**Kick-off: mini digital hobby servo**

We sell hobby aircraft and small-robot parts online. Our customers need a small position servo for control surfaces, grippers and steering. Most returns in this class are for stripped gears, leads pulled out, or units burnt out against a jam.

**Performance at 6 V**
- Turns 90° each way from centre, and 60° in about 0.13 s unloaded.
- Stall torque 0.40 N m. Holds 0.9 kg steadily on a 15 mm horn.
- Free play at the output no more than 1.5°.

**Must fit**
- Our mounts: two bearers 29 mm apart and 8 mm deep, with M3 screws on a 35.2 x 7.1 mm pattern. Servos slide in from the side and stand side by side at 15 mm pitch.
- Our horns: 21-tooth micro spline, 4.8 mm across, held by a 2 mm thread-forming screw. Customers press them on by thumb, with up to 45 N.
- Receivers: 4.8 to 6.0 V, 1.5 A at most, with pulses of 1 to 2 ms every 20 ms. The header has three 0.64 mm square pins at 2.54 mm pitch. At least 120 mm of free lead.

**Size and mass**
- No more than 34 mm high, output included, and 20 g with its lead.
- A flat place on top for a brand label of at least 8 x 11 mm.

**Use and handling**
- Indoors or in dry weather. Air may be humid, but there is no spray.
- Survives a 1 m fall in its bag, a tug on the lead when unplugged, and a jammed control surface.
- Our returns desk must be able to open, inspect and close it with a hand screwdriver.

**Business**
- 100,000 a year.
- Middle of the market: cost matters a good deal, but a saving that brings returns is no saving.

Processes and suppliers are open. Please come back with a layout, the gear loads worked out, and a plain list of what still needs testing.

---

**1. Loads and room**

- Steady hold: 0.9 kg x 9.81 x 0.015 m = 0.132 N m, a third of the stall torque.
- Stall: 0.40 N m / 0.015 m = 27 N sideways at the horn.
- Fitting a horn: 45 N straight down the shaft.
- The body is 28.5 x 14.4 mm. That leaves 0.25 mm at each bearer and 0.6 mm between neighbours. With 1 mm walls, 12.4 mm remains inside for the motor and gears.

**2. Motor upright, sensor under the output**

A brushed can of 12 x 10 x 12 mm gives 15,000 rpm and 2.8 mN m at stall. It just fits the width, with its 10 mm flats facing along the case. A coreless motor would start faster, but costs more. Lying down, the motor would need a crown gear, whose backlash would change with the crown wheel's end play.

The position sensor is a 9 mm potentiometer, in line with the output and keyed to it, so no gear play lies between them. A magnetic sensor would not wear. But the board lies at the bottom, 14.5 mm below the output gear, so it would need a second board or a long magnet shaft. The potentiometer turns 220°; the output's stops are 190° apart and act first.

**3. Four meshes on two pins**

15,000 rpm down to 60° in 0.13 s asks for about 200 to 1. Three equal meshes would need 5.9 each. With a 9-tooth pinion of module 0.5, the last wheel would have 53 teeth and be over 26 mm across, far too wide. Four meshes fit:

| Mesh | Teeth | Module | Centres, mm |
|---|---|---|---|
| Motor to first gear | 9:54 | 0.2 | 6.3 |
| First to second | 8:32 | 0.3 | 6.3 |
| Second to third | 7:24 | 0.4 | 6.3 |
| Third to output | 9:22 | 0.5 | 7.9 |

The ratio is 6 x 4 x 3.43 x 2.44 = 201. At 92% per mesh, stall torque is 0.0028 x 201 x 0.716 = 0.40 N m.

The first three meshes share one centre distance, so the first and third gears run on one pin. The second stands above the motor on another. Its wheel is a bell over a hood that covers the motor's pinion and carries the pin.

**4. Metal against plastic in every mesh**

At stall the last mesh carries 0.40 N m / 5.17 mm base radius = 77 N. By the same sum, the three meshes before it carry 40, 13 and 3 N. All-steel gears would wear on each other and add mass. All-nylon gears would be overloaded at the third pinion when damp: its teeth are 0.75 mm thick against the output's 0.91 mm, so they would bend about (0.91/0.75)² = 1.5 times as hard.

So steel and nylon alternate, and the steel teeth are kept thin to leave room for thick nylon ones. The first wheel is acetal on the motor's brass pinion. I estimate 60 MPa in the nylon teeth at stall, and 106 MPa in the root's notch. Glass-filled nylon bears 110 MPa damp and 175 MPa dry, so stall is for moments only.

**5. Pins and output bearings**

The middle pin spans 8.7 mm between its sockets. The last mesh bends it with 77 x 8.7 / 4 = 167 N mm; on a 1.2 mm pin that is 167 / 0.17 = 982 MPa. The third gear's other mesh brings it to about 1,100 MPa. Soft steel would bend, so both pins are hardened to 60 HRC.

The output runs on a 3.8 mm collar below and in a 5 x 8 x 2 mm ball bearing above. A plain upper bush would need running play right under the horn, and wear would open it. The gear's floor rests on the collar's top: 45 N / 5.82 mm² = 7.7 MPa. So the potentiometer's shaft does not have to carry that push.

**6. Three shells, with every axis in the middle one**

Two shells would need a separate gear plate, and so one more fit in the gear centres. Here the middle shell's deck has the motor's seat, both lower pin sockets and the collar. Motor, potentiometer and board go in from below, gears from above.

The top shell carries the flanges, the bearing seat, the upper pin sockets and the stops. Four 1.4 x 22 mm screws rise through the bottom and middle shells into the top one. Their heads are sunk 0.2 mm into the underside.

**7. Jams and tugged leads**

A stalled motor draws 0.8 A: 6 V x 0.8 A = 4.8 W into a 5 g can, or roughly 2 °C a second. The controller must therefore cut the drive after a lasting stall.

The lead has three 28 AWG cores and is 150 mm long. A soft grommet is moulded onto it, and the closed case squeezes the neck by 0.2 mm on every side. The lips take a pull before the solder joints do. Three thin wires join potentiometer and board; the motor's tabs are soldered straight through the board.

**Making, at 100,000 a year**

- Shells: PA6-GF30, injection moulded, with 0.6° draft on the main walls.
- Second and output gears: PA6-GF30, injection moulded. The first wheel is acetal, moulded round its steel pinion. All three have sunk gates, so no stub touches a running face.
- First pinion and third gear: 42CrMo4, metal injection moulded, bores then sized. Hobbing the third pinion would need run-out below its wheel, which costs tooth length.
- Grommet: TPU, moulded onto the lead before the plug goes on.
- Board: 0.8 mm FR4. Label: die-cut PET film.
- Bought: motor with pinion, potentiometer, bearing, pins, screws, lead and its plug.

**Assembly**

1. Glue the motor into the middle shell from below.
2. Push in the potentiometer until its hook catches; drive its screw.
3. Fit the board with lead and grommet; solder the tabs and wires.
4. Tilt the first gear under the hood, then press in both pins.
5. Fit the second gear, the output gear with its lug and the potentiometer at mid travel, then the third gear. Grease.
6. Press the bearing on the neck.
7. Close the top and bottom shells; drive four screws.
8. Apply the label; run the full travel.

For inspection, the same four screws open the case. The output and third gears then lift out together, with the bearing, and the second gear after them. The first gear stays under its hood, held by the pressed pin, but can be seen there.

**Check against the brief**

| Target | Verdict |
|---|---|
| 90° each way | Met; stops at 95° |
| 60° in about 0.13 s | 60 / 447°/s = 0.13 s at full speed; with starting, to be tested |
| Stall 0.40 N m | Not shown: 0.40 N m at an assumed 92% per mesh, but 0.37 at 90%; to be tested, and a stronger motor fitted if it falls short |
| 0.9 kg on 15 mm | Not shown: 0.132 N m takes about 0.26 A; the motor's heating at that current to be tested |
| Play up to 1.5° | Estimated at 1.3°; to be tested |
| Bearers, screws, 15 mm pitch | Met: 28.5 x 14.4 mm body; 3.4 mm holes at 35.2 x 7.1 mm; grommet 10.7 mm below the flanges |
| Horn and screw | Met: 21 teeth, 4.8 mm, 1.7 mm pilot |
| 45 N push | 7.7 MPa on the collar, where damp nylon bears 110; bending of the ribbed deck under it to be tested |
| Supply, signal, header | Plug met: 0.64 mm pins at 2.54 mm; motor stall 0.8 A, but reversing at full speed can draw nearly 1.6 A, over the 1.5 A, so the controller must limit the current; response to the pulses to be tested, as the controller's program is still to be written |
| Free lead 120 mm | Met: 150 less about 12 inside case and plug |
| 34 mm high | Met: 30.3 mm |
| 20 g | Met: 18 g |
| Label 8 x 11 mm | Met: 9.6 x 12.8 mm |
| Dry use, humid air | Met for dry use; there are no seals. Gears in humid air stay open, at 106 of 110 MPa in stall; to be changed as below, then tested |
| Fall, tug, jam | To be tested; for the jam, the controller's cut-off must be written first |
| Opened by hand | Met: four cross-recess screws |
| Middle-market cost | Not costed; moulds and bought parts to be priced |

**Weak spots still open**

- The moulds must hold bores to 0.01 mm and centres to 0.03 mm. With ordinary scatter of 0.1 mm, some gears would bind, so the core pins must be tuned at the mould trial.
- Damp nylon teeth have almost no reserve at stall. Before release they need a wider face or a stronger plastic, or else less stall torque, which you would have to agree to.
- The output runs nylon on nylon at the collar, with about 80 N at stall. It is slow and greased, but wear needs a life test.
- The bearing sees about 50 N at stall; its static rating must be confirmed.
- The carbon track of the potentiometer wears; its maker must state its life in turns.

design.py (build123d, millimetres) builds the pieces and their assembly, and ends with product, the parts list, where each made piece names the folder of its shop programs. Its other words: bodies: what moves as one, the first standing still; joins: how the copies of a body hold; joints: a tree, each at 0 in the pose drawn; stops: copies that meet at the end of a range; couples: gears, screws, belts and cables; cables: drawn only; order: each copy with the way it comes from, and how far; show: about six seconds of the product at work; yearly: how many are made in a year; spec: the ratings, loads, sizes and flows of such a product; turn: leaves its place by turning; drives: what moves each axis; tools: tool points with their payload. Part 1 of 2:

FILE: design.py
"""Mini digital hobby servo: three-shell case, four spur meshes, potentiometer feedback."""
from collections import namedtuple
from math import acos, atan2, cos, degrees, hypot, pi, radians, sin, sqrt, tan

from build123d import *


# Case, outside. Heights count from the bottom face; the output is at the +x end.
LENGTH, WIDTH, CORNER_R = 28.5, 14.4, 1.3
LOWER_SEAM, UPPER_SEAM, SHOULDER = 8.3, 17.5, 26.0
SEAM_BREAK, EDGE_R, BLEND_R = 0.1, 0.2, 0.25
DRAFT, PAD_DRAFT = 0.6, 3
BROW_X, BROW_DROP = -11.0, 0.9  # the shoulder curves down at the motor end
FLANGE_LENGTH, FLANGE_Z, FLANGE_T = 39.7, 19.6, 2.1
MOUNT_D, MOUNT_SLOT, MOUNT_PITCH_X, MOUNT_PITCH_Y = 3.4, 1.6, 35.2, 7.1
GUSSET_T, GUSSET_L, GUSSET_H = 0.8, 1.4, 2.0
PAD_TOP = 27.1
LABEL_PAD_X, LABEL_PAD_L, LABEL_PAD_W, LABEL_PAD_R = -6.5, 9.8, 13.0, 0.7
LABEL_T, LABEL_MARGIN = 0.1, 0.1
OUTPUT_PAD_W, OUTPUT_PAD_BACK, OUTPUT_PAD_R = 13.2, 6.2, 1.2
RING_D, RING_TOP_D, RING_TOP, RING_BLEND_R = 9.9, 8.4, 27.6, 0.5
HUMP_D, HUMP_TOP = 2.6, 27.0
NOTCH_L, NOTCH_H = 3.1, 0.7  # corner notches for the screw heads

# Axes, all upright on the long centre plane
OUTPUT_X, LAST_CENTRES = 7.1, 7.9
FIRST_CENTRES = 6.3
MIDDLE_X = OUTPUT_X - LAST_CENTRES
MOTOR_X = MIDDLE_X - FIRST_CENTRES
TRAVEL, COMMANDED = 95, 90  # each way from centre: to the stops, and as far as the controller goes

# Fits. The moulds' core pins are tuned at their trial, and the steel gears' bores are sized, to hold sizes to 0.01 and centres to 0.03.
PLAY = 0.12  # across the case's spigots and pockets
FIT = PLAY / 2
RUNNING, MOULDED_RUNNING = 0.02, 0.03  # on the diameter: play of a greased steel gear on its pin, and of a nylon gear on its pin or collar
PRESS, PIN_PRESS = 0.02, 0.01  # interference of a press fit, and of a pin in its slender boss
END_PLAY, PASSING = 0.15, 0.1  # along a gear's axis; left beside a gear that has floated up
GAP = END_PLAY + PASSING

# Case, inside
WALL, GEAR_WALL, RIB, FLOOR_T, ROOT_R = 1.0, 0.9, 0.8, 0.8, 0.25
LEAD_IN, SMALL_LEAD_IN = 0.3, 0.15  # chamfers at seats, and at pin holes
LAP_INSET, LAP_H = 0.55, 0.5  # spigot and rebate at both seams
SCREW_INSET, SCREW_HOLE_D, PILOT_D, PILOT_TOP, CORNER_BOSS_R = 1.7, 1.65, 1.2, 24.4, 1.5
DECK_Z, DECK_T = 15.0, 0.8
DECK_TOP = DECK_Z + DECK_T
COLLAR_D, COLLAR_BORE, COLLAR_TOP, COLLAR_RIB_TOP = 3.8, 2.2, 20.8, 17.3  # journal and thrust face of the output
HOOD_D, HOOD_CEILING, HOOD_TOP, HOOD_BOSS_TOP = 4.4, 17.25, 18.6, 20.2  # over the motor's pinion
HOOD_FOOT_D, HOOD_FOOT_TOP = 6.0, 16.7
HOOD_CLEAR_D, CHAMBER_D = 11.5, 2.8  # room for the first wheel, and for the pinion
PIN_BOSS_D, SOCKET_BOSS_D, THRUST_H = 2.8, 2.9, 0.15
CRADLE_Z, CRADLE_RIB_Y = 9.6, 1.9  # lower end of the motor's wall and ribs
POT_RIB_X, POT_BOSS_D, POT_BOSS_FLAT = 2.2, 2.8, 0.15
POT_NIP = 0.05  # the boss ends short, so that the screw's head clamps the potentiometer
HOOK_W, HOOK_T, HOOK_BARB, HOOK_NOSE, HOOK_WINDOW = 3.0, 0.7, 0.3, 1.1, 1.0  # it bends by 1.2% at most as the potentiometer goes in
HOOK_ROOM = 0.15  # past the barb, so that it also closes on a tall potentiometer
SHUT_OFF = 3  # draft of the hook's sides, where the mould's halves shut on each other
SOCKET_Z = 24.65  # underside of the pin sockets and the bearing seat in the top shell
STOP_T, STOP_R, STOP_END_R = 1.8, 4.2, 6.75
SHAFT_HOLE_D, RING_RELIEF_D, RING_RELIEF_H = 5.1, 7.0, 0.1
BOARD_RIB_X, BOARD_RIB_Y, BOARD_RIB_GAP = -0.5, 5.0, 0.05  # ledges under the board's edges; two posts hold it down on the outer pair

# Gear train, greased: module, teeth, pressure angle, tooth thickness on the reference circle, tip and root diameter.
# Every mesh runs metal on plastic; in the three slow ones the nylon gear has the thicker teeth.
# Contact ratios are 1.2 to 1.3, and 1.1 with the centres 0.05 too wide; no mesh binds with them 0.03 too close.
# At stall the nylon teeth bend with 60 MPa at most, 106 in the root's notch; they bear 110 damp and 175 dry.
# Backlash and the running fits leave the output 1.3 degrees of play.
Gear = namedtuple("Gear", "module count angle thickness tip root")
MOTOR_PINION, FIRST_WHEEL = Gear(0.2, 9, 20, 0.38, 2.37, 1.49), Gear(0.2, 54, 20, 0.21, 10.99, 10.11)
FIRST_PINION, SECOND_WHEEL = Gear(0.3, 8, 22.5, 0.53, 3.15, 1.8), Gear(0.3, 32, 22.5, 0.655, 10.63, 9.29)
SECOND_PINION, THIRD_WHEEL = Gear(0.4, 7, 20, 0.97, 4.15, 2.41), Gear(0.4, 24, 20, 0.335, 10.05, 8.31)
THIRD_PINION, OUTPUT_WHEEL = Gear(0.5, 9, 20, 0.75, 5.64, 3.58), Gear(0.5, 22, 20, 0.91, 11.9, 10.0)
PIN_D, PIN_TOP, MIDDLE_PIN_L, OUTER_PIN_L = 1.2, 26.2, 14, 8  # hardened dowel pins
MIDDLE_PIN_Z, OUTER_PIN_Z = PIN_TOP - MIDDLE_PIN_L, PIN_TOP - OUTER_PIN_L
GEAR_BORE, SECOND_BORE, JOURNAL_BORE = PIN_D + RUNNING, PIN_D + MOULDED_RUNNING, COLLAR_D + MOULDED_RUNNING
PINION_Z, PINION_H = DECK_TOP, 1.2
FIRST_Z, FIRST_FACE = DECK_TOP + THRUST_H, 0.8
SECOND_Z, SECOND_FACE = FIRST_Z + FIRST_FACE + GAP, 1.1
BELL_D, BELL_BORE, BELL_H, STEM_D = 6.4, 4.8, 4.1, 4.3
THIRD_Z, THIRD_PINION_H, THIRD_FACE = SECOND_Z + SECOND_FACE + GAP, 3.95, 2.1
THIRD_HUB_D, THIRD_RIM_D, THIRD_RECESS = 3.0, 6.4, 1.0
FIRST_H, GEAR_TOP = THIRD_Z - FIRST_Z, SOCKET_Z - END_PLAY
OUTPUT_FACE = 4.5
OUTPUT_Z = THIRD_Z + THIRD_PINION_H - GAP - OUTPUT_FACE
POCKETS, POCKET_R, POCKET_W, POCKET_ANGLE, POCKET_DEPTH = 6, 3.3, 1.0, 26, 3.0  # coring of the output wheel
GATE_STUB = 0.5  # the plastic gears' gates are sunk, so that a stub of this height passes what lies below
GATE_WELLS, GATE_WELL_R, GATE_WELL_D, FIRST_SINK = 3, 3.2, 1.2, GATE_STUB - THRUST_H
SECOND_SINK_D, SECOND_SINK = 7.0, GATE_STUB - PASSING
OUTPUT_SINK_D, OUTPUT_SINK = 8.0, GATE_STUB - (OUTPUT_Z - COLLAR_RIB_TOP)
NECK_SHOULDER_D = 5.4
LUG_W, LUG_R, LUG_H = 2.2, 5.0, 2.3
KEY_TOP, KEY_RIB_X, KEY_RIB_R = 24.0, 0.4, 0.25  # pocket for the potentiometer's shaft
SPLINE_D, SPLINE_TOP, SPLINE_CHAMFER = 4.8, 30.3, 0.3
SPLINE_TEETH, SPLINE_ROOT_D, SPLINE_L = 21, 4.3, 3.0  # the stock micro servo spline, 21T x 4.8
HORN_PILOT_D, HORN_PILOT_L = 1.7, 5.3  # for a 2 mm thread-forming horn screw

# Bought parts
BEARING_BORE, BEARING_D, BEARING_W, INNER_RING_D, OUTER_RING_BORE = 5, 8, 2, 5.8, 7.2  # MR85
MOTOR_D, MOTOR_FLATS, MOTOR_L, MOTOR_CAP_L = 12, 10, 12, 1.5  # N10 can
MOTOR_BOSS_D, MOTOR_BOSS_H, MOTOR_SHAFT_D = 4, 0.6, 1
TAB_W, TAB_T, TAB_L, TAB_Y = 0.9, 0.25, 1.4, 3.9
POT_W, POT_H, POT_CORNER_R = 9, 5, 1
POT_SHAFT_D, POT_FLATS, POT_SHAFT_TOP, POT_FLAT_L = 2, 1.3, 23.7, 3
POT_TAG_X, POT_TAG_PITCH, POT_TAG_W, POT_TAG_T, POT_TAG_L = 2.6, 2.5, 0.8, 0.3, 1.2
SCREW_D, SCREW_PITCH, SCREW_HEAD_H = 1.4, 0.45, 0.5
CASE_SCREW_L, CASE_SCREW_HEAD_D, POT_SCREW_L, POT_SCREW_HEAD_D = 22, 2.5, 4, 4
POT_Z = DECK_Z - POT_H
POT_SCREW_X = OUTPUT_X - POT_W / 2 + POT_BOSS_FLAT - POT_BOSS_D / 2
HOOK_X, POST_X = OUTPUT_X + POT_W / 2, OUTPUT_X + POT_RIB_X
PLUG_L, PLUG_W, PLUG_T, PLUG_KEY, PLUG_PITCH = 14, 7.9, 2.6, 0.7, 2.54  # three-way servo socket
CONTACT_W, CONTACT_L, CONTACT_PIN, PLUG_NOSE = 1.5, 9, 0.64, 0.8

# Board, lead and grommet
BOARD_L, BOARD_W, BOARD_T = 25.8, 11.9, 0.8
BOARD_NOTCH, BOARD_NOTCH_R, BOARD_HOLE_D, TAB_HOLE_D = 2.3, 1.0, 4.5, 1.1
BOARD_TOP = DECK_Z - MOTOR_L
BOARD_Z = BOARD_TOP - BOARD_T
LEAD_PAD_X, LEAD_PAD_PITCH, WIRE_PAD_X, WIRE_PAD_PITCH, WIRE_HOLE_D = 9.3, 1.9, 6.9, 1.5, 0.6
CORE_D, WIRE_D, LEAD_Z = 1.0, 0.6, 7.0  # 28 AWG lead, 32 AWG inner wires
LEAD_BEND_R, FOLD_R, FOLD_L, FOLD_HEADING, LEAD_DROP_L = 3.3, 4.0, 25, 69, 15  # the lead lies folded behind the case
GROMMET_NECK_W, GROMMET_LIP, GROMMET_LIP_T, GROMMET_R, GROMMET_FLARE = 5.2, 0.6, 0.8, 0.8, 0.45
GROMMET_NECK_H = 2 * (LOWER_SEAM - LEAD_Z)
GROMMET_SQUEEZE = 0.2  # on every side of its neck: the closed case grips it, and its lips take a pull on the lead

SLOPE = tan(radians(DRAFT))
WAIST = (UPPER_SEAM - LOWER_SEAM) * SLOPE  # what the draft takes off each side between the seams
SCREW_X, SCREW_Y = LENGTH / 2 - SCREW_INSET, WIDTH / 2 - SCREW_INSET
SCREW_WAIST_Z = (LOWER_SEAM + UPPER_SEAM) / 2 + LAP_H
CORNERS = [(sx * SCREW_X, sy * SCREW_Y) for sx in (-1, 1) for sy in (-1, 1)]
GROMMET_X, GROMMET_GROOVE = LENGTH / 2 - WALL, WALL - WAIST
UP, DOWN = (Align.CENTER, Align.CENTER, Align.MIN), (Align.CENTER, Align.CENTER, Align.MAX)


def level(z):
    return Plane.XY.offset(z)


def polar(r, angle):
    return r * cos(angle), r * sin(angle)


def rims(part, z, d, x=0, y=0):
    """The round edges of diameter d about (x, y) at height z."""
    circles = part.edges().filter_by(GeomType.CIRCLE)
    return [e for e in circles if abs(e.radius - d / 2) < 0.01 and (e.arc_center - Vector(x, y, z)).length < 0.01]


def outline(z, inset=0.0):
    """The case's plan at height z, drawn in by inset all round."""
    with BuildSketch(level(z)) as plan:
        RectangleRounded(LENGTH - 2 * inset, WIDTH - 2 * inset, CORNER_R - inset)
    return plan.sketch


def room(mouth, floor, inset=WALL, boss_r=CORNER_BOSS_R):
    """A shell's hollow, drafted from its mouth to its floor, with a screw boss joined into each corner."""
    with BuildPart() as hollow:
        with BuildSketch(level(mouth)):
            Rectangle(LENGTH - 2 * inset, WIDTH - 2 * inset)
            with GridLocations(LENGTH, WIDTH, 2, 2):
                RectangleRounded(2 * (SCREW_INSET + boss_r), 2 * (SCREW_INSET + boss_r), boss_r, mode=Mode.SUBTRACT)
        extrude(amount=floor - mouth)
        draft(hollow.faces().filter_by(Plane.XY, reverse=True), level(mouth), DRAFT if floor > mouth else -DRAFT)
        fillet(hollow.edges().group_by(Axis.Z)[-1 if floor > mouth else 0], ROOT_R)
    return hollow.part


def brow(drop):
    """The side view of all that lies above the shoulder, lowered by drop."""
    top, end = SHOULDER - drop, -LENGTH / 2
    with BuildSketch(Plane.XZ) as side:
        with BuildLine():
            curve = TangentArc((BROW_X, top), (end, top - BROW_DROP), tangent=(-1, 0))
            Polyline(curve @ 1, (end - 1, top - BROW_DROP), (end - 1, top + 2), (BROW_X, top + 2), curve @ 0)
        make_face()
    return side.sketch


def output_pad(z, inset=0.0):
    """The D-shaped pad round the output, drawn in by inset all round."""
    half = OUTPUT_PAD_W / 2 - inset
    with BuildSketch(level(z)) as pad:
        with BuildLine():
            nose = ThreePointArc((OUTPUT_X, -half), (OUTPUT_X + half, 0), (OUTPUT_X, half))
            back = OUTPUT_X - OUTPUT_PAD_BACK + inset
            FilletPolyline(nose @ 1, (back, half), (back, -half), nose @ 0, radius=OUTPUT_PAD_R - inset)
        make_face()
    return pad.sketch


def teeth(gear, z, tooth_at=None, gap_at=None):
    """An involute spur gear's outline at height z, with fully rounded roots and a tooth or a gap at the given angle."""
    pressure, pitch, reference = radians(gear.angle), 2 * pi / gear.count, gear.module * gear.count
    base, tip, root = reference / 2 * cos(pressure), gear.tip / 2, gear.root / 2
    involute = lambda a: tan(a) - a
    roll = lambda r: sqrt(max(r ** 2 - base ** 2, 0))
    half = lambda r: gear.thickness / reference + involute(pressure) - involute(atan2(roll(r), base))
    # the root's round touches both flanks, which are radial below the base circle
    gap, centre = pitch / 2 - half(base), tip
    for _ in range(60):
        centre = root + (centre * sin(gap) if centre * cos(gap) < base else base * (gap + involute(acos(base / centre))))
    radial = centre * cos(gap) < base - 0.01
    foot = centre * cos(gap) if radial else hypot(base, max(roll(centre) - (centre - root), 0))
    radii = [hypot(base, roll(foot) + (roll(tip) - roll(foot)) * f) for f in (0, 0.25, 0.45, 0.65, 0.85, 1)]
    with BuildLine() as tooth:
        for side in (-1, 1):
            Spline(*[polar(r, side * half(r)) for r in radii])
            if radial:
                Line(polar(foot, side * half(base)), polar(base, side * half(base)))
        ThreePointArc(polar(tip, -half(tip)), (tip, 0), polar(tip, half(tip)))
        ThreePointArc(polar(foot, half(foot)), polar(root, pitch / 2), polar(foot, pitch - half(foot)))
    first = tooth_at if gap_at is None else gap_at + degrees(pitch) / 2
    with BuildSketch(level(z)) as wheel:
        add(Face(Wire([edge.rotate(Axis.Z, first + k * degrees(pitch)) for k in range(gear.count) for edge in tooth.edges()])))
    return wheel.sketch


def make_top_shell():
    flange_top, label_top = FLANGE_Z + FLANGE_T, PAD_TOP - LABEL_T
    roof, pad_foot = SHOULDER - WALL, SHOULDER - WALL / 2
    with BuildPart() as shell:
        # body, drafted from the flanges' underside, with its rounded shoulder
        extrude(outline(FLANGE_Z), amount=SHOULDER - FLANGE_Z, taper=DRAFT)
        extrude(brow(0), amount=WIDTH, both=True, mode=Mode.SUBTRACT)
        shoulder = shell.faces().filter_by(lambda face: face.normal_at().Z > 0.5)
        fillet(shoulder.edges().filter_by(lambda edge: abs(edge.center().X - BROW_X) > 0.01), EDGE_R)
        extrude(outline(UPPER_SEAM), amount=FLANGE_Z - UPPER_SEAM)
        chamfer(shell.edges().group_by(Axis.Z)[0], SEAM_BREAK)

        # flanges with slotted mounting holes
        with BuildPart() as flange:
            with BuildSketch(level(FLANGE_Z)):
                RectangleRounded(FLANGE_LENGTH, WIDTH, CORNER_R)
            extrude(amount=FLANGE_T, taper=DRAFT)
            fillet(flange.edges().group_by(Axis.Z)[-1], EDGE_R)
        with BuildSketch(level(FLANGE_Z)):
            with GridLocations(MOUNT_PITCH_X, MOUNT_PITCH_Y, 2, 2):
                Circle(MOUNT_D / 2)
            with GridLocations(FLANGE_LENGTH, MOUNT_PITCH_Y, 2, 2):
                Rectangle(FLANGE_LENGTH - MOUNT_PITCH_X, MOUNT_SLOT)
        extrude(amount=FLANGE_T, mode=Mode.SUBTRACT)

        # a blend, which runs on round the corners, and a gusset at the root of each flange
        wall_x = LENGTH / 2 - (FLANGE_T + BLEND_R / 2) * SLOPE
        with BuildPart() as blend:
            extrude(outline(FLANGE_Z), amount=FLANGE_T + 2 * BLEND_R, taper=DRAFT)
            extrude(outline(flange_top, -2 * BLEND_R), amount=-BLEND_R)
            fillet(blend.faces().filter_by(Plane.XY).sort_by(Axis.Z)[-2].inner_wires()[0].edges(), BLEND_R)
            with Locations((0, 0, FLANGE_Z)):
                Box(FLANGE_LENGTH, WIDTH - 2 * BLEND_R, 2 * FLANGE_T, align=UP, mode=Mode.INTERSECT)
        gusset_x = wall_x - GUSSET_H * SLOPE
        with BuildSketch(Plane.XZ):
            Polygon((-wall_x - GUSSET_L, flange_top), (wall_x + GUSSET_L, flange_top),
                    (gusset_x, flange_top + GUSSET_H), (-gusset_x, flange_top + GUSSET_H), align=None)
        extrude(amount=GUSSET_T / 2, both=True)

        # label pad, output pad, and the hump over the middle pin
        with BuildSketch(level(pad_foot)):
            with Locations((LABEL_PAD_X, 0)):
                RectangleRounded(LABEL_PAD_L, LABEL_PAD_W, LABEL_PAD_R)
        extrude(amount=label_top - pad_foot)
        sides = shell.faces().filter_by(lambda face: face.bounding_box().max.Z > label_top - 0.01)
        fillet(sides.edges().filter_by(lambda edge: edge.bounding_box().max.Z < SHOULDER + 0.01), BLEND_R)
        with BuildPart() as pad:
            extrude(output_pad(SHOULDER), amount=PAD_TOP - SHOULDER)
            draft(pad.faces().filter_by(Plane.XY, reverse=True), level(SHOULDER), PAD_DRAFT)
        foot = shell.edges().filter_by_position(Axis.Z, SHOULDER - 0.01, SHOULDER + 0.01)
        fillet(foot.filter_by(lambda edge: output_pad(SHOULDER).face().is_inside(edge @ 0.5, 0.01)), EDGE_R / 2)
        fillet(shell.edges().group_by(Axis.Z)[-1], EDGE_R)
        with BuildPart(Location((MIDDLE_X, 0, SHOULDER))) as hump:
            Cylinder(HUMP_D / 2, HUMP_TOP - SHOULDER, align=UP)
            fillet(hump.edges().sort_by(Axis.Z)[-1], EDGE_R)

        # low ring round the shaft
        with BuildSketch(Plane.XZ.shift_origin((OUTPUT_X, 0, 0))):
            with BuildLine():
                crown = TangentArc((RING_TOP_D / 2, RING_TOP), (RING_D / 2, PAD_TOP), tangent=(1, 0))
                Polyline(crown @ 1, (0, PAD_TOP), (0, RING_TOP), crown @ 0)
            make_face()
        revolve(axis=Axis((OUTPUT_X, 0, 0), (0, 0, 1)))
        fillet(rims(shell, PAD_TOP, RING_D, OUTPUT_X), RING_BLEND_R)

        # gear room, cored on up into both pads, and the rebate
        with BuildPart(mode=Mode.SUBTRACT):
            add(room(UPPER_SEAM, roof, GEAR_WALL))
            extrude(brow(WALL), amount=WIDTH, both=True, mode=Mode.SUBTRACT)
            with BuildSketch(level(roof)):
                with Locations((LABEL_PAD_X, 0)):
                    RectangleRounded(LABEL_PAD_L - 2 * WALL, LABEL_PAD_W - 2 * WALL, LABEL_PAD_R)
            extrude(amount=label_top - WALL - roof)
            extrude(output_pad(roof, RIB), amount=SHOULDER - roof)
        extrude(outline(UPPER_SEAM, LAP_INSET - FIT), amount=LAP_H, mode=Mode.SUBTRACT)

        # pin bosses, bearing boss with its ribs, and the two stops
        with BuildSketch(level(SOCKET_Z)):
            with Locations((MIDDLE_X, 0), (MOTOR_X, 0)):
                Circle(SOCKET_BOSS_D / 2)
            with Locations((OUTPUT_X, 0)):
                Circle(BEARING_D / 2 + RIB)
        extrude(amount=SHOULDER - SOCKET_Z)
        with BuildSketch(level(roof)):
            with Locations((OUTPUT_X, 0)):
                Rectangle(OUTPUT_PAD_W - RIB, RIB)
        extrude(amount=SHOULDER - roof)
        stop_z = OUTPUT_Z + OUTPUT_FACE + GAP
        with BuildSketch(level(stop_z)):
            for side in (-1, 1):
                with Locations(Location((OUTPUT_X, 0), side * TRAVEL) * Location((STOP_R, side * (LUG_W + STOP_T) / 2))):
                    Rectangle(STOP_END_R - STOP_R, STOP_T, align=(Align.MIN, Align.CENTER))
        extrude(amount=SHOULDER - stop_z)

        # bearing seat (MR85), relieved over the inner ring, and pin sockets, all size for size; screw pilots
        with Locations((OUTPUT_X, 0, SOCKET_Z)):
            Cylinder(BEARING_D / 2, BEARING_W + END_PLAY, align=UP, mode=Mode.SUBTRACT)
            Cylinder(RING_RELIEF_D / 2, BEARING_W + END_PLAY + RING_RELIEF_H, align=UP, mode=Mode.SUBTRACT)
            Cylinder(SHAFT_HOLE_D / 2, RING_TOP - SOCKET_Z, align=UP, mode=Mode.SUBTRACT)
        chamfer(rims(shell, SOCKET_Z, BEARING_D, OUTPUT_X), LEAD_IN)
        with Locations((MIDDLE_X, 0, SOCKET_Z), (MOTOR_X, 0, SOCKET_Z)):
            Cylinder(PIN_D / 2, PIN_TOP + PASSING - SOCKET_Z, align=UP, mode=Mode.SUBTRACT)
        chamfer([e for x in (MIDDLE_X, MOTOR_X) for e in rims(shell, SOCKET_Z, PIN_D, x)], SMALL_LEAD_IN)
        with Locations(*[(x, y, UPPER_SEAM) for x, y in CORNERS]):
            Cylinder(PILOT_D / 2, PILOT_TOP - UPPER_SEAM, align=UP, mode=Mode.SUBTRACT)
        chamfer([e for x, y in CORNERS for e in rims(shell, UPPER_SEAM + LAP_H, PILOT_D, x, y)], SMALL_LEAD_IN)
    return shell.part


def make_middle_shell():
    spigot_top, cradle_h = UPPER_SEAM + LAP_H, DECK_Z - CRADLE_Z
    with BuildPart() as shell:
        # body, drafted down from the upper seam, with the spigot for the top shell
        extrude(outline(UPPER_SEAM), amount=LOWER_SEAM - UPPER_SEAM, taper=DRAFT)
        chamfer(shell.edges().group_by(Axis.Z)[0] + shell.edges().group_by(Axis.Z)[-1], SEAM_BREAK)
        extrude(outline(UPPER_SEAM, LAP_INSET), amount=LAP_H)
        chamfer(shell.edges().group_by(Axis.Z)[-1], SEAM_BREAK)

        # gear tray above the deck, motor room below it, and the rebate, which stops where the wall presses the grommet
        add(room(spigot_top, DECK_TOP), mode=Mode.SUBTRACT)
        add(room(LOWER_SEAM, DECK_Z), mode=Mode.SUBTRACT)
        with BuildPart(mode=Mode.SUBTRACT):
            extrude(outline(LOWER_SEAM, LAP_INSET - FIT), amount=LAP_H)
            with Locations((GROMMET_X, 0, LOWER_SEAM)):
                Box(2 * WALL, GROMMET_NECK_W - 2 * PASSING, LAP_H, align=UP, mode=Mode.SUBTRACT)

        # cross wall and two ribs that hold the motor by its flats
        flat = MOTOR_FLATS / 2 + FIT
        cradle_t = RIB + 2 * cradle_h * SLOPE
        with BuildSketch(level(DECK_Z)):
            with Locations((MOTOR_X + flat, 0)):
                Rectangle(cradle_t, WIDTH - WALL, align=(Align.MIN, Align.CENTER))
            with Locations((MOTOR_X - flat, CRADLE_RIB_Y), (MOTOR_X - flat, -CRADLE_RIB_Y)):
                Rectangle(LENGTH / 2 - WALL / 2 + MOTOR_X - flat, cradle_t, align=(Align.MAX, Align.CENTER))
        extrude(amount=-cradle_h, taper=DRAFT)

        # four ribs that grip the potentiometer; the outer two run on down as posts that hold the board
        grip, in_wall, seam_top = (POT_W - PRESS) / 2, (WIDTH - WALL) / 2, LOWER_SEAM + LAP_H
        mouth, post_y = grip + LEAD_IN, WIDTH / 2 - WALL - PLAY
        rib_end = [(mouth, POT_Z), (in_wall, POT_Z)]
        post_end = [(mouth, POT_Z), (mouth + (POT_Z - BOARD_TOP) * SLOPE, BOARD_TOP), (post_y - (seam_top - BOARD_TOP) * SLOPE, BOARD_TOP),
                    (post_y, seam_top), (in_wall, seam_top)]
        for x, foot, end in ((OUTPUT_X - POT_RIB_X, POT_Z, rib_end), (POST_X, BOARD_TOP, post_end)):
            with BuildPart():
                with BuildSketch(Plane.YZ.offset(x)):
                    Polygon((in_wall, DECK_Z), (grip, DECK_Z), (grip, POT_Z + 2 * LEAD_IN), *end, align=None)
                    mirror(about=Plane.YZ)
                extrude(amount=WALL, both=True)
                with BuildSketch(level(foot)):
                    with Locations((x, 0)):
                        Rectangle(RIB, WIDTH)
                extrude(amount=DECK_Z - foot, taper=-DRAFT, mode=Mode.INTERSECT)

        # the potentiometer's screw boss, flat where the body lies against it, and the middle pin's boss
        with BuildPart():
            with BuildSketch(level(DECK_Z)):
                with Locations((POT_SCREW_X, 0)):
                    Circle(POT_BOSS_D / 2)
            extrude(amount=POT_NIP - POT_H, taper=DRAFT)
            with Locations((OUTPUT_X, 0, DECK_Z)):
                Box(POT_W, POT_W, POT_H, align=DOWN, mode=Mode.SUBTRACT)
        with BuildSketch(level(DECK_Z)):
            with Locations((POT_SCREW_X, 0)):
                Rectangle(POT_SCREW_X - MOTOR_X - flat - RIB / 2, PIN_D + 1.5 * RIB, align=(Align.MAX, Align.CENTER))
        extrude(amount=MIDDLE_PIN_Z - RIB - DECK_Z, taper=DRAFT)

        # hook that catches the potentiometer's far edge, and the window through which its barb is moulded
        root_x, catch_z, nose_z = HOOK_X + POT_H * SLOPE, POT_Z - HOOK_ROOM, POT_Z - HOOK_NOSE
        with BuildPart():
            with BuildSketch(Plane.XZ):
                Polygon((root_x, DECK_Z), (HOOK_X, catch_z), (HOOK_X - HOOK_BARB, catch_z), (HOOK_X - HOOK_BARB, catch_z - EDGE_R),
                        (HOOK_X + EDGE_R, nose_z), (root_x + HOOK_T - (DECK_Z - nose_z) * SLOPE, nose_z), (root_x + HOOK_T, DECK_Z), align=None)
            extrude(amount=HOOK_W, both=True)
            with BuildSketch(level(DECK_Z)):
                Rectangle(LENGTH, HOOK_W)
            extrude(amount=nose_z - DECK_Z, taper=SHUT_OFF, mode=Mode.INTERSECT)
        with Locations((root_x - HOOK_WINDOW / 2, 0, DECK_Z)):
            Box(HOOK_WINDOW, HOOK_W, DECK_T, align=UP, mode=Mode.SUBTRACT)

        # collar for the output gear, braced to the side walls and to two screw bosses
        with BuildSketch(level(DECK_TOP)):
            with Locations((OUTPUT_X, 0)):
                Rectangle(RIB, WIDTH - 2 * WALL)
            for side in (-1, 1):
                with Locations(Location((OUTPUT_X, 0), side * degrees(atan2(SCREW_Y, SCREW_X - OUTPUT_X)))):
                    Rectangle(hypot(SCREW_Y, SCREW_X - OUTPUT_X), RIB, align=(Align.MIN, Align.CENTER))
        extrude(amount=COLLAR_RIB_TOP - DECK_TOP)
        with Locations((OUTPUT_X, 0, DECK_TOP)):
            Cone(COLLAR_D / 2 + (OUTPUT_Z - DECK_TOP) * SLOPE, COLLAR_D / 2, OUTPUT_Z - DECK_TOP, align=UP)
        with Locations((OUTPUT_X, 0, OUTPUT_Z)):
            Cylinder(COLLAR_D / 2, COLLAR_TOP - OUTPUT_Z, align=UP)
        chamfer(rims(shell, COLLAR_TOP, COLLAR_D, OUTPUT_X), SMALL_LEAD_IN)

        # hood over the pinion, open toward the first gear; it carries the outer pin
        for d, top in ((HOOD_FOOT_D, HOOD_FOOT_TOP), (HOOD_D, HOOD_TOP)):
            with BuildSketch(level(DECK_TOP)):
                with Locations((MOTOR_X, 0)):
                    Circle(d / 2)
                with Locations((MIDDLE_X, 0)):
                    Circle(HOOD_CLEAR_D / 2, mode=Mode.SUBTRACT)
            extrude(amount=top - DECK_TOP)
        with Locations((MOTOR_X, 0, HOOD_CEILING)):
            Cylinder(PIN_BOSS_D / 2, HOOD_BOSS_TOP - HOOD_CEILING, align=UP)
        with Locations((MIDDLE_X, 0, DECK_TOP)):
            Cylinder(PIN_BOSS_D / 2, THRUST_H, align=UP)

        # seat of the motor's boss, pinion chamber, bores, sockets that the pins are pressed into, and screw holes
        with Locations((MOTOR_X, 0, DECK_Z)):
            Cylinder(MOTOR_BOSS_D / 2, DECK_T, align=UP, mode=Mode.SUBTRACT)
            Cylinder(CHAMBER_D / 2, HOOD_CEILING - DECK_Z, align=UP, mode=Mode.SUBTRACT)
        chamfer(rims(shell, DECK_Z, MOTOR_BOSS_D, MOTOR_X), SMALL_LEAD_IN)
        with Locations((OUTPUT_X, 0, DECK_Z)):
            Cylinder(COLLAR_BORE / 2, COLLAR_TOP - DECK_Z, align=UP, mode=Mode.SUBTRACT)
        for x, floor, top in ((MIDDLE_X, MIDDLE_PIN_Z, FIRST_Z), (MOTOR_X, OUTER_PIN_Z, HOOD_BOSS_TOP)):
            with Locations((x, 0, floor)):
                Cylinder((PIN_D - PIN_PRESS) / 2, top - floor, align=UP, mode=Mode.SUBTRACT)
            chamfer(rims(shell, top, PIN_D - PIN_PRESS, x), SMALL_LEAD_IN)
        with Locations((POT_SCREW_X, 0, POT_Z)):
            Cylinder(PILOT_D / 2, POT_H, align=UP, mode=Mode.SUBTRACT)
        half_hole = spigot_top - SCREW_WAIST_Z
        with Locations(*[(x, y, SCREW_WAIST_Z) for x, y in CORNERS]):  # cored from both ends
            Cone(SCREW_HOLE_D / 2 - half_hole * SLOPE, SCREW_HOLE_D / 2, half_hole, align=UP, mode=Mode.SUBTRACT)
            Cone(SCREW_HOLE_D / 2, SCREW_HOLE_D / 2 - half_hole * SLOPE, half_hole, align=DOWN, mode=Mode.SUBTRACT)
        chamfer(rims(shell, DECK_Z, COLLAR_BORE, OUTPUT_X), LEAD_IN)
        chamfer(rims(shell, POT_Z + POT_NIP, PILOT_D, POT_SCREW_X), SMALL_LEAD_IN)
    return shell.part


def make_bottom_shell():
    spigot_top = LOWER_SEAM + LAP_H
    with BuildPart() as shell:
        # body, drafted down from the lower seam, with the spigot for the middle shell
        extrude(outline(LOWER_SEAM, WAIST), amount=-LOWER_SEAM, taper=DRAFT)
        fillet(shell.edges().group_by(Axis.Z)[0], EDGE_R)
        chamfer(shell.edges().group_by(Axis.Z)[-1], SEAM_BREAK)
        extrude(outline(LOWER_SEAM, LAP_INSET), amount=LAP_H)
        chamfer(shell.edges().group_by(Axis.Z)[-1], SEAM_BREAK)

        # board room, with a step over each corner notch
        step = NOTCH_H + WALL
        add(room(spigot_top, step), mode=Mode.SUBTRACT)
        add(room(spigot_top, FLOOR_T, boss_r=CORNER_BOSS_R + RIB), mode=Mode.SUBTRACT)

        # ledges under the board, two of them beneath the middle shell's posts
        ledge_l = WIDTH / 2 - WALL / 2 - BOARD_RIB_Y
        with Locations(*[(x, side * (BOARD_RIB_Y + ledge_l / 2), FLOOR_T) for x in (BOARD_RIB_X, POST_X) for side in (-1, 1)]):
            Box(RIB, ledge_l, BOARD_Z - BOARD_RIB_GAP - FLOOR_T, align=UP)

        # corner notches and screw holes
        with BuildSketch():
            with GridLocations(LENGTH, WIDTH, 2, 2):
                RectangleRounded(2 * NOTCH_L, 2 * NOTCH_L, NOTCH_L - SCREW_INSET)
        extrude(amount=NOTCH_H, mode=Mode.SUBTRACT)
        with Locations(*CORNERS):
            Cylinder(SCREW_HOLE_D / 2, spigot_top, align=UP, mode=Mode.SUBTRACT)

        # notch for the grommet
        with BuildSketch(Plane.YZ.offset(GROMMET_X - WALL)):
            with Locations((0, LOWER_SEAM)):
                RectangleRounded(GROMMET_NECK_W, 2 * GROMMET_NECK_H, GROMMET_R)
        extrude(amount=3 * WALL, mode=Mode.SUBTRACT)
    return shell.part


def make_label():
    with BuildPart() as label:
        with BuildSketch():
            RectangleRounded(LABEL_PAD_L - 2 * LABEL_MARGIN, LABEL_PAD_W - 2 * LABEL_MARGIN, LABEL_PAD_R - LABEL_MARGIN)
        extrude(amount=LABEL_T)
    return label.part


def plain_pinion(gear, height, bore, tooth_at):
    """Teeth from end to end, round a bore with a lead-in at its lower mouth."""
    with BuildPart() as pinion:
        extrude(teeth(gear, 0, tooth_at=tooth_at), amount=height)
        Cylinder(bore / 2, height, align=UP, mode=Mode.SUBTRACT)
        chamfer(rims(pinion, 0, bore), SMALL_LEAD_IN / 2)
    return pinion.part


def make_motor_pinion():
    """Hobbed brass, with a profile shift of half a module; the motor comes with it pressed on."""
    return plain_pinion(MOTOR_PINION, PINION_H, MOTOR_SHAFT_D - PRESS, 0)


def make_first_pinion():
    return plain_pinion(FIRST_PINION, FIRST_H, GEAR_BORE, 180)


def make_first_wheel():
    """Moulded round the foot of the first pinion, whose teeth key it."""
    with BuildPart() as wheel:
        extrude(teeth(FIRST_WHEEL, 0, gap_at=180), amount=FIRST_FACE)
        extrude(teeth(FIRST_PINION, 0, tooth_at=180), amount=FIRST_FACE, mode=Mode.SUBTRACT)
        with PolarLocations(GATE_WELL_R, GATE_WELLS):
            Cylinder(GATE_WELL_D / 2, FIRST_SINK, align=UP, mode=Mode.SUBTRACT)
    return wheel.part


def make_second_gear():
    height, hollow = GEAR_TOP - SECOND_Z, HOOD_BOSS_TOP - SECOND_Z
    stem_top = THIRD_Z + THIRD_PINION_H - GAP - SECOND_Z
    with BuildPart() as gear:
        extrude(teeth(SECOND_WHEEL, 0, gap_at=0), amount=SECOND_FACE)
        # the bell stands over the hood, and the stem lifts the pinion to the third wheel
        with BuildSketch(level(SECOND_FACE)):
            Circle(BELL_D / 2)
        extrude(amount=BELL_H - SECOND_FACE, taper=DRAFT)
        fillet(gear.edges().sort_by(Axis.Z)[-1], 2 * ROOT_R)
        with Locations((0, 0, BELL_H)):
            Cylinder(STEM_D / 2, stem_top - BELL_H, align=UP)
        fillet(rims(gear, SECOND_FACE, BELL_D) + rims(gear, BELL_H, STEM_D), ROOT_R)
        with BuildSketch():
            Circle(BELL_BORE / 2)
        extrude(amount=hollow, taper=DRAFT, mode=Mode.SUBTRACT)
        fillet(rims(gear, hollow, BELL_BORE - 2 * hollow * SLOPE), ROOT_R)
        Cylinder(SECOND_SINK_D / 2, SECOND_SINK, align=UP, mode=Mode.SUBTRACT)
        fillet(rims(gear, SECOND_SINK, SECOND_SINK_D), ROOT_R / 2)
        extrude(teeth(SECOND_PINION, stem_top, tooth_at=0), amount=height - stem_top)
        Cylinder(SECOND_BORE / 2, height, align=UP, mode=Mode.SUBTRACT)
        chamfer(rims(gear, hollow, SECOND_BORE), SMALL_LEAD_IN)
    return gear.part


def make_third_gear():
    wheel_top, height = THIRD_PINION_H + THIRD_FACE, GEAR_TOP - THIRD_Z
    with BuildPart() as gear:
        extrude(teeth(THIRD_PINION, 0, tooth_at=0), amount=THIRD_PINION_H)
        extrude(teeth(THIRD_WHEEL, THIRD_PINION_H, gap_at=180), amount=THIRD_FACE)
        with Locations((0, 0, wheel_top - THIRD_RECESS)):
            Cylinder(THIRD_RIM_D / 2, THIRD_RECESS, align=UP, mode=Mode.SUBTRACT)
            Cylinder(THIRD_HUB_D / 2, height - wheel_top + THIRD_RECESS, align=UP)
        fillet([edge for d in (THIRD_HUB_D, THIRD_RIM_D) for edge in rims(gear, wheel_top - THIRD_RECESS, d)], ROOT_R)
        Cylinder(GEAR_BORE / 2, height, align=UP, mode=Mode.SUBTRACT)
        chamfer(rims(gear, 0, GEAR_BORE), SMALL_LEAD_IN)
    return gear.part


def make_output_gear():
    seat, height = SOCKET_Z - OUTPUT_Z, SPLINE_TOP - OUTPUT_Z
    journal = COLLAR_TOP - OUTPUT_Z
    with BuildPart() as gear:
        # wheel, cored from below, and sunk inside its rim for the gates
        extrude(teeth(OUTPUT_WHEEL, 0, gap_at=180), amount=OUTPUT_FACE)
        with BuildSketch():
            with BuildLine(mode=Mode.PRIVATE) as middle:
                CenterArc((0, 0), POCKET_R, (360 / POCKETS - POCKET_ANGLE) / 2, POCKET_ANGLE)
            with PolarLocations(0, POCKETS):
                SlotArc(middle.line.edge(), POCKET_W)
        extrude(amount=POCKET_DEPTH, mode=Mode.SUBTRACT)
        fillet(gear.edges().filter_by_position(Axis.Z, POCKET_DEPTH - 0.01, POCKET_DEPTH + 0.01), ROOT_R)
        Cylinder(OUTPUT_SINK_D / 2, OUTPUT_SINK, align=UP, mode=Mode.SUBTRACT)

        # shoulder with the stop lug, and the neck that the MR85 bearing is pressed on
        with Locations((0, 0, OUTPUT_FACE)):
            Cylinder(NECK_SHOULDER_D / 2, seat - OUTPUT_FACE, align=UP)
        fillet(rims(gear, OUTPUT_FACE, NECK_SHOULDER_D), ROOT_R)
        with BuildSketch(level(OUTPUT_FACE)):
            Rectangle(LUG_R, LUG_W, align=(Align.MIN, Align.CENTER))
            Circle(LUG_R, mode=Mode.INTERSECT)
        extrude(amount=LUG_H)
        with Locations((0, 0, seat)):
            Cylinder((BEARING_BORE + PRESS) / 2, height - SPLINE_L - seat, align=UP)
        chamfer(gear.edges().group_by(Axis.Z)[-1], height - SPLINE_L - seat - BEARING_W, (BEARING_BORE - SPLINE_D) / 2 - PRESS,
                reference=gear.faces().filter_by(GeomType.CYLINDER).sort_by(Axis.Z)[-1])

        # spline for the horn
        step, mean = 2 * pi / SPLINE_TEETH, (SPLINE_D + SPLINE_ROOT_D) / 4
        with BuildPart():
            with BuildSketch(level(height - SPLINE_L)):
                with BuildLine():
                    for k in range(SPLINE_TEETH):
                        for at, d in ((k, SPLINE_D), (k + 0.5, SPLINE_ROOT_D)):
                            ThreePointArc(polar(mean, (at - 0.25) * step), polar(d / 2, at * step), polar(mean, (at + 0.25) * step))
                make_face()
            extrude(amount=SPLINE_L)
            with Locations((0, 0, height)):
                Cone(SPLINE_D / 2 - SPLINE_CHAMFER + SPLINE_L, SPLINE_D / 2 - SPLINE_CHAMFER, SPLINE_L, align=DOWN, mode=Mode.INTERSECT)

        # journal, whose floor rests on the collar and takes the push of fitting a horn; pilot for the horn screw;
        # pocket that stands clear of the potentiometer's shaft, but for four ribs that nip its flats
        Cylinder(JOURNAL_BORE / 2, journal, align=UP, mode=Mode.SUBTRACT)
        with BuildSketch():
            Circle((POT_SHAFT_D + PLAY) / 2)
            Rectangle(2 * POT_SHAFT_D, POT_FLATS + PLAY, mode=Mode.INTERSECT)
            with GridLocations(2 * KEY_RIB_X, POT_FLATS - PRESS + 2 * KEY_RIB_R, 2, 2):
                Circle(KEY_RIB_R, mode=Mode.SUBTRACT)
        extrude(amount=KEY_TOP - OUTPUT_Z, mode=Mode.SUBTRACT)
        with Locations((0, 0, height)):
            Cylinder(HORN_PILOT_D / 2, HORN_PILOT_L, align=DOWN, mode=Mode.SUBTRACT)
        chamfer(rims(gear, OUTPUT_SINK, JOURNAL_BORE), LEAD_IN)
        chamfer(rims(gear, height, HORN_PILOT_D), SMALL_LEAD_IN)
    return gear.part


def make_grommet():
    """Strain relief, moulded onto the lead and bonded to its insulation. Its axis is x; the groove for the case's wall begins at x = 0."""
    mouth = GROMMET_GROOVE + GROMMET_LIP_T
    with BuildPart() as grommet:
        with BuildSketch(Plane.YZ) as neck:
            Rectangle(GROMMET_NECK_W + 2 * GROMMET_SQUEEZE, GROMMET_NECK_H + 2 * GROMMET_SQUEEZE)
            fillet(neck.vertices().group_by(Axis.Y)[0], GROMMET_R + GROMMET_SQUEEZE)
            fillet(neck.vertices().group_by(Axis.Y)[-1], 2 * ROOT_R)
        extrude(amount=GROMMET_GROOVE)
        with BuildSketch(Plane.YZ.offset(-GROMMET_LIP_T), Plane.YZ.offset(GROMMET_GROOVE)):
            RectangleRounded(GROMMET_NECK_W + 2 * GROMMET_LIP, GROMMET_NECK_H + 2 * GROMMET_LIP, GROMMET_R + GROMMET_LIP)
        extrude(amount=GROMMET_LIP_T)
        fillet(grommet.edges().group_by(Axis.X)[-1], LEAD_IN)
        # the room of the three cores, flared in the outer lip, where they bend away
        with BuildSketch(Plane.YZ.offset(GROMMET_GROOVE)):
            SlotOverall(3 * CORE_D, CORE_D)
        extrude(amount=-mouth, mode=Mode.SUBTRACT)
        with BuildSketch(Plane.YZ.offset(GROMMET_GROOVE)):
            SlotOverall(3 * CORE_D, CORE_D)
        with BuildSketch(Plane.YZ.offset(mouth)):
            SlotOverall(3 * CORE_D + 2 * GROMMET_FLARE, CORE_D + GROMMET_FLARE)
        loft(mode=Mode.SUBTRACT)
    return grommet.part


def board_outline():
    with BuildSketch() as plan:
        Rectangle(BOARD_L, BOARD_W)
        with GridLocations(BOARD_L, BOARD_W, 2, 2):
            RectangleRounded(2 * BOARD_NOTCH, 2 * BOARD_NOTCH, BOARD_NOTCH_R, mode=Mode.SUBTRACT)
        with Locations((MOTOR_X, 0)):
            Circle(BOARD_HOLE_D / 2, mode=Mode.SUBTRACT)
    return plan.sketch


def make_board():
    with BuildPart() as board:
        extrude(board_outline(), amount=BOARD_T)
        with Locations((MOTOR_X, TAB_Y), (MOTOR_X, -TAB_Y)):
            Hole(TAB_HOLE_D / 2)
        with Locations(*[(x, k * pitch) for x, pitch in ((LEAD_PAD_X, LEAD_PAD_PITCH), (WIRE_PAD_X, WIRE_PAD_PITCH)) for k in (-1, 0, 1)]):
            Hole(WIRE_HOLE_D / 2)
    return board.part


def make_motor_can():
    """The front face lies on z = 0, the flats face +x and -x."""
    with BuildPart() as can:
        with BuildSketch():
            Circle(MOTOR_D / 2)
            Rectangle(MOTOR_FLATS, 2 * MOTOR_D, mode=Mode.INTERSECT)
        extrude(amount=-MOTOR_L)
        fillet(can.edges().group_by(Axis.Z)[-1], 2 * EDGE_R)
        with BuildSketch(level(MOTOR_CAP_L - MOTOR_L)):  # seam of the brush cap
            Circle(MOTOR_D)
            with BuildSketch(mode=Mode.SUBTRACT):
                Circle(MOTOR_D / 2 - SEAM_BREAK)
                Rectangle(MOTOR_FLATS - 2 * SEAM_BREAK, 2 * MOTOR_D, mode=Mode.INTERSECT)
        extrude(amount=EDGE_R, mode=Mode.SUBTRACT)
        with Locations((0, 0, -MOTOR_L / 2)):
            Cylinder(MOTOR_BOSS_D / 2, MOTOR_L + 2 * MOTOR_BOSS_H)
        with Locations((0, TAB_Y, -MOTOR_L), (0, -TAB_Y, -MOTOR_L)):
            Box(TAB_W, TAB_T, TAB_L, align=DOWN)
        with Locations((0, 0, -MOTOR_L)):
            Cylinder((MOTOR_SHAFT_D + RUNNING) / 2, MOTOR_L + MOTOR_BOSS_H, align=UP, mode=Mode.SUBTRACT)
    return can.part


def make_motor_shaft():
    with BuildPart() as shaft:
        with Locations((0, 0, -MOTOR_L)):
            Cylinder(MOTOR_SHAFT_D / 2, MOTOR_L + PINION_Z + PINION_H - DECK_Z, align=UP)
        chamfer(shaft.edges().sort_by(Axis.Z)[-1], SEAM_BREAK)
    return shaft.part


def make_potentiometer_body():
    with BuildPart() as body:
        with BuildSketch():
            RectangleRounded(POT_W, POT_W, POT_CORNER_R)
        extrude(amount=POT_H)
        chamfer(body.edges().group_by(Axis.Z)[-1], SMALL_LEAD_IN)
        with Locations(*[(-POT_TAG_X, k * POT_TAG_PITCH) for k in (-1, 0, 1)]):
            Box(POT_TAG_T, POT_TAG_W, POT_TAG_L, align=DOWN)
        with Locations((0, 0, WALL)):
            Cylinder((POT_SHAFT_D + FIT) / 2, POT_H, align=UP, mode=Mode.SUBTRACT)
    return body.part


def make_potentiometer_shaft():
    top = POT_SHAFT_TOP - POT_Z
    with BuildPart() as shaft:
        with Locations((0, 0, WALL)):
            Cylinder(POT_SHAFT_D / 2, top - WALL, align=UP)
        with Locations(*[(0, side * (POT_FLATS + POT_SHAFT_D) / 2, top) for side in (-1, 1)]):
            Box(POT_SHAFT_D, POT_SHAFT_D, POT_FLAT_L, align=DOWN, mode=Mode.SUBTRACT)
        chamfer(shaft.edges().group_by(Axis.Z)[-1], EDGE_R)
    return shaft.part


def make_bearing_inner_ring():
    with BuildPart() as ring:
        Cylinder(INNER_RING_D / 2, BEARING_W, align=UP)
        Hole(BEARING_BORE / 2)
        chamfer(rims(ring, 0, BEARING_BORE) + rims(ring, BEARING_W, BEARING_BORE), SEAM_BREAK)
    return ring.part


def make_bearing_outer_ring():
    # Its balls and cage are one recessed band
    with BuildPart() as ring:
        Cylinder(BEARING_D / 2, BEARING_W, align=UP)
        chamfer(ring.edges().filter_by(GeomType.CIRCLE), SEAM_BREAK)
        Hole(OUTER_RING_BORE / 2)
        with Locations((0, 0, BEARING_W / 2)):
            Cylinder(OUTER_RING_BORE / 2, BEARING_W - 2 * EDGE_R)
        Hole((INNER_RING_D + FIT) / 2)
    return ring.part


def dowel(length):
    with BuildPart() as pin:
        Cylinder(PIN_D / 2, length, align=UP)
        chamfer(pin.edges().filter_by(GeomType.CIRCLE), PIN_D / 10)
    return pin.part


def make_middle_pin():
    return dowel(MIDDLE_PIN_L)


def make_outer_pin():
    return dowel(OUTER_PIN_L)


def forming_screw(length, head_d):
    """A flat-topped pan head with a cross recess; it bears on z = 0 and points to -z."""
    with BuildPart() as screw:
        Cylinder(head_d / 2, SCREW_HEAD_H, align=UP)
        fillet(screw.edges().sort_by(Axis.Z)[-1], LEAD_IN)
        Cylinder(SCREW_D / 2, length, align=DOWN)
        chamfer(screw.edges().sort_by(Axis.Z)[0], LEAD_IN)
        with BuildSketch(level(SCREW_HEAD_H)):
            Rectangle(SCREW_D, SCREW_D / 4)
            Rectangle(SCREW_D / 4, SCREW_D)
        extrude(amount=-0.75 * SCREW_HEAD_H, mode=Mode.SUBTRACT)
    return screw.part


def make_case_screw():
    return forming_screw(CASE_SCREW_L, CASE_SCREW_HEAD_D)


def make_potentiometer_screw():
    return forming_screw(POT_SCREW_L, POT_SCREW_HEAD_D)


def make_plug():
    """The lead enters at x = 0; two chamfers key it in the receiver."""
    ways = [(k * PLUG_PITCH, PLUG_T / 2) for k in (-1, 0, 1)]
    with BuildPart() as plug:
        Box(PLUG_L, PLUG_W, PLUG_T, align=(Align.MIN, Align.CENTER, Align.MIN))
        chamfer(plug.edges().filter_by(Axis.X).group_by(Axis.Z)[0], PLUG_KEY)
        for width, length in ((CONTACT_W, PLUG_L - PLUG_NOSE), (CORE_D, PLUG_L)):
            with BuildSketch(Plane.YZ):
                with Locations(*ways):
                    Rectangle(width, width)
            extrude(amount=length, mode=Mode.SUBTRACT)
        with Locations(*[(PLUG_L - CONTACT_L / 2, y, PLUG_T) for y, _ in ways]):  # latch windows
            Box(CONTACT_L / 3, CORE_D, PLUG_T / 2, align=DOWN, mode=Mode.SUBTRACT)
    return plug.part


def make_plug_contact():
    with BuildPart() as contact:
        with BuildSketch(Plane.YZ):
            Rectangle(CONTACT_W, CONTACT_W)
        extrude(amount=CONTACT_L)
        with Locations((CONTACT_L, 0, 0)):
            Box(2 * CONTACT_L / 3, CONTACT_PIN, CONTACT_PIN, align=(Align.MAX, Align.CENTER, Align.CENTER), mode=Mode.SUBTRACT)
    return contact.part


# The lead turns behind the case, drops to the floor and lies on edge in three folds.
AHEAD, LEFT = Vector(*polar(1, radians(FOLD_HEADING))), Vector(*polar(1, radians(FOLD_HEADING + 90)))
BEND_CENTRE = Vector(GROMMET_X + FIT, LEAD_BEND_R)
BEND_END = BEND_CENTRE - LEFT * LEAD_BEND_R
FOLD_START = BEND_END + AHEAD * (LEAD_DROP_L - FOLD_R / 2)
PLUG_PLACE = Location(FOLD_START + LEFT * 6 * FOLD_R + AHEAD * (PLUG_L + FOLD_R / 2), FOLD_HEADING + 180)

CONTACT_X = PLUG_L - PLUG_NOSE - CONTACT_L


def lead_core(k):
    """The way of core k (-1, 0, 1) from its pad on the board to its contact in the plug."""
    y, floor = Vector(0, k * CORE_D), Vector(0, 0, (1.5 - k) * CORE_D)
    way = [(Vector(LEAD_PAD_X, k * LEAD_PAD_PITCH, BOARD_TOP), Vector(0, 0, 1)),
           (Vector(BEND_CENTRE.X, 0, LEAD_Z) + y, Vector(1, 0, 0)),
           (BEND_END + y + Vector(0, 0, LEAD_Z - k * CORE_D / 3), AHEAD - Vector(0, 0, k / 6)),
           (BEND_END + AHEAD * LEAD_DROP_L + floor, AHEAD)]
    for fold, turn in enumerate((1, -1, 1)):
        centre = FOLD_START + LEFT * (2 * fold + 1) * FOLD_R + AHEAD * (FOLD_L if turn > 0 else 0) + floor
        way += [(centre - LEFT * FOLD_R, AHEAD * turn), (centre + AHEAD * turn * FOLD_R, LEFT), (centre + LEFT * FOLD_R, AHEAD * -turn)]
    way += [((PLUG_PLACE * Location((x, k * PLUG_PITCH, PLUG_T / 2))).position, -AHEAD) for x in (0, CONTACT_X)]
    return [["case", list(point), list(heading.normalized())] for point, heading in way]


def feedback_wire(k):
    """The way of wire k (-1, 0, 1) from its tag on the potentiometer to its pad on the board."""
    return [["case", [OUTPUT_X - POT_TAG_X, k * POT_TAG_PITCH, POT_Z - POT_TAG_L], [0, 0, -1]],
            ["case", [WIRE_PAD_X, k * WIRE_PAD_PITCH, BOARD_TOP], [0, 0, -1]]]


if __name__ == "__main__":
    case_screw, contact = make_case_screw(), make_plug_contact()
    assembly = Compound(children=[
        Location() * make_middle_shell(),  # Middle shell-1
        Location() * make_top_shell(),  # Top shell-1
        Location() * make_bottom_shell(),  # Bottom shell-1
        Location((LABEL_PAD_X, 0, PAD_TOP - LABEL_T)) * make_label(),  # Label-1
        Location((MOTOR_X, 0, DECK_Z)) * make_motor_can(),  # Motor can-1
        Location((MOTOR_X, 0, DECK_Z)) * make_motor_shaft(),  # Motor shaft-1
        Location((MOTOR_X, 0, PINION_Z)) * make_motor_pinion(),  # Motor pinion-1
        Location((MIDDLE_X, 0, FIRST_Z)) * make_first_pinion(),  # First pinion-1
        Location((MIDDLE_X, 0, FIRST_Z)) * make_first_wheel(),  # First wheel-1
        Location((MOTOR_X, 0, SECOND_Z)) * make_second_gear(),  # Second gear-1
        Location((MIDDLE_X, 0, THIRD_Z)) * make_third_gear(),  # Third gear-1
        Location((OUTPUT_X, 0, OUTPUT_Z)) * make_output_gear(),  # Output gear-1
        Location((MIDDLE_X, 0, MIDDLE_PIN_Z)) * make_middle_pin(),  # Middle pin-1
        Location((MOTOR_X, 0, OUTER_PIN_Z)) * make_outer_pin(),  # Outer pin-1
        Location((OUTPUT_X, 0, SOCKET_Z)) * make_bearing_inner_ring(),  # Bearing inner ring-1
        Location((OUTPUT_X, 0, SOCKET_Z)) * make_bearing_outer_ring(),  # Bearing outer ring-1
        Location((OUTPUT_X, 0, POT_Z)) * make_potentiometer_body(),  # Potentiometer body-1
        Location((OUTPUT_X, 0, POT_Z)) * make_potentiometer_shaft(),  # Potentiometer shaft-1
        Location((POT_SCREW_X, 0, POT_Z), (180, 0, 0)) * make_potentiometer_screw(),  # Potentiometer screw-1
        Location((0, 0, BOARD_Z)) * make_board(),  # Board-1
        Location((GROMMET_X, 0, LEAD_Z)) * make_grommet(),  # Grommet-1
        *[Location((x, y, NOTCH_H), (180, 0, 0)) * case_screw for x, y in CORNERS],  # Case screw
        PLUG_PLACE * make_plug(),  # Plug-1
        *[PLUG_PLACE * Location((CONTACT_X, k * PLUG_PITCH, PLUG_T / 2)) * contact for k in (-1, 0, 1)],  # Plug contact
    ])

# Ratings at 6 V
MESHES = [(OUTPUT_WHEEL, THIRD_PINION), (THIRD_WHEEL, SECOND_PINION), (SECOND_WHEEL, FIRST_PINION), (FIRST_WHEEL, MOTOR_PINION)]
STEPS = [wheel.count / pinion.count for wheel, pinion in MESHES]
RATIO = STEPS[0] * STEPS[1] * STEPS[2] * STEPS[3]  # 201 to 1
MOTOR_RPM, MOTOR_STALL, MESH_EFFICIENCY, HORN_L = 15000, 0.0028, 0.92, 0.015
STALL_TORQUE = round(MOTOR_STALL * RATIO * MESH_EFFICIENCY ** len(MESHES), 2)  # 0.40 N m
RATED_TORQUE = round(STALL_TORQUE / 3, 3)
SPEED = round(6 * MOTOR_RPM / RATIO)  # 60 degrees in 0.13 s

MOTOR = "brushed DC motor N10, 12 x 10 x 12, 6 V, 15000 rpm, stall 2.8 mN m at 0.8 A, with 9-tooth module 0.2 brass pinion"
POTENTIOMETER = "servo potentiometer 9 mm, 5k linear, 220 deg, 2 mm shaft with flats"
BEARING = "ball bearing MR85, 5 x 8 x 2"
PLUG = "servo supply and signal lead 150 mm, 3 x 28 AWG, with keyed 3-way plug, 2.54 mm pitch, 6 V 1.5 A"
CASE_SCREWS = [f"Case screw-{k}" for k in (1, 2, 3, 4)]
FROM_ABOVE, FROM_BELOW = {"from": [0, 0, 1], "travel": 20}, {"from": [0, 0, -1], "travel": 25}


def moulded(folder, material, finish):
    return {"folder": folder, "material": material, "finish": finish}


def screw_entry(length, head):
    return {"bought": f"thread-forming screw for plastics {SCREW_D} x {length}, {head}, cross recess PH00", "material": "steel", "finish": "blackened steel",
            "threads": [{"male": True, "d": SCREW_D, "pitch": -SCREW_PITCH, "from": [0, 0, 0], "to": [0, 0, -length]}]}


def pin_entry(length):
    return {"bought": f"hardened dowel pin {PIN_D} x {length}, ground, 60 HRC", "material": "bearing steel 100Cr6", "finish": "steel"}


def spindle(name, x, z):
    return {"name": name, "type": "hinge", "on": "case", "moves": name, "at": [x, 0, z], "axis": [0, 0, 1]}


product = {
    "name": "Mini digital hobby servo",
    "yearly": 100000,
    "pieces": {
        "Top shell": moulded("top_shell", "PA6-GF30", "black plastic"),
        "Middle shell": moulded("middle_shell", "PA6-GF30", "black plastic"),
        "Bottom shell": moulded("bottom_shell", "PA6-GF30", "black plastic"),
        "First wheel": moulded("first_wheel", "acetal (POM)", "white plastic"),
        "Second gear": moulded("second_gear", "PA6-GF30", "white plastic"),
        "Output gear": moulded("output_gear", "PA6-GF30", "white plastic"),
        "Grommet": moulded("grommet", "TPU", "black rubber"),
        "First pinion": moulded("first_pinion", "alloy steel 42CrMo4", "steel"),
        "Third gear": moulded("third_gear", "alloy steel 42CrMo4", "steel"),
        "Label": {"folder": "label", "material": "PET", "finish": "black plastic"},
        "Board": {"folder": "board", "material": "FR4", "finish": "green plastic"},
        "Motor can": {"bought": MOTOR, "material": "steel", "finish": "zinc steel", "grams": 5.0},
        "Motor shaft": {"bought": MOTOR, "material": "steel", "finish": "steel", "grams": 0.1},
        "Motor pinion": {"bought": MOTOR, "material": "brass C360", "finish": "brass", "grams": 0.02},
        "Potentiometer body": {"bought": POTENTIOMETER, "material": "PBT-GF30", "finish": "green plastic", "grams": 0.7},
        "Potentiometer shaft": {"bought": POTENTIOMETER, "material": "brass", "finish": "brass", "grams": 0.3},
        "Bearing inner ring": {"bought": BEARING, "material": "bearing steel 100Cr6", "finish": "steel", "grams": 0.08},
        "Bearing outer ring": {"bought": BEARING, "material": "bearing steel 100Cr6", "finish": "steel", "grams": 0.17},
        "Middle pin": pin_entry(MIDDLE_PIN_L),
        "Outer pin": pin_entry(OUTER_PIN_L),
        "Case screw": screw_entry(CASE_SCREW_L, "pan head"),
        "Potentiometer screw": screw_entry(POT_SCREW_L, "washer head"),
        "Plug": {"bought": PLUG, "material": "PA6", "finish": "black plastic", "grams": 1.0},  # the housing's 0.25 g, with the cores' 0.75 g counted here
        "Plug contact": {"bought": PLUG, "material": "brass C260", "finish": "gold", "grams": 0.07},
    },
    "bodies": {
        "case": ["Middle shell-1"],
        "output": ["Output gear-1", "Bearing inner ring-1", "Potentiometer shaft-1"],
        "third gear": ["Third gear-1"],
        "second gear": ["Second gear-1"],
        "first gear": ["First pinion-1", "First wheel-1"],
        "rotor": ["Motor shaft-1", "Motor pinion-1"],
    },
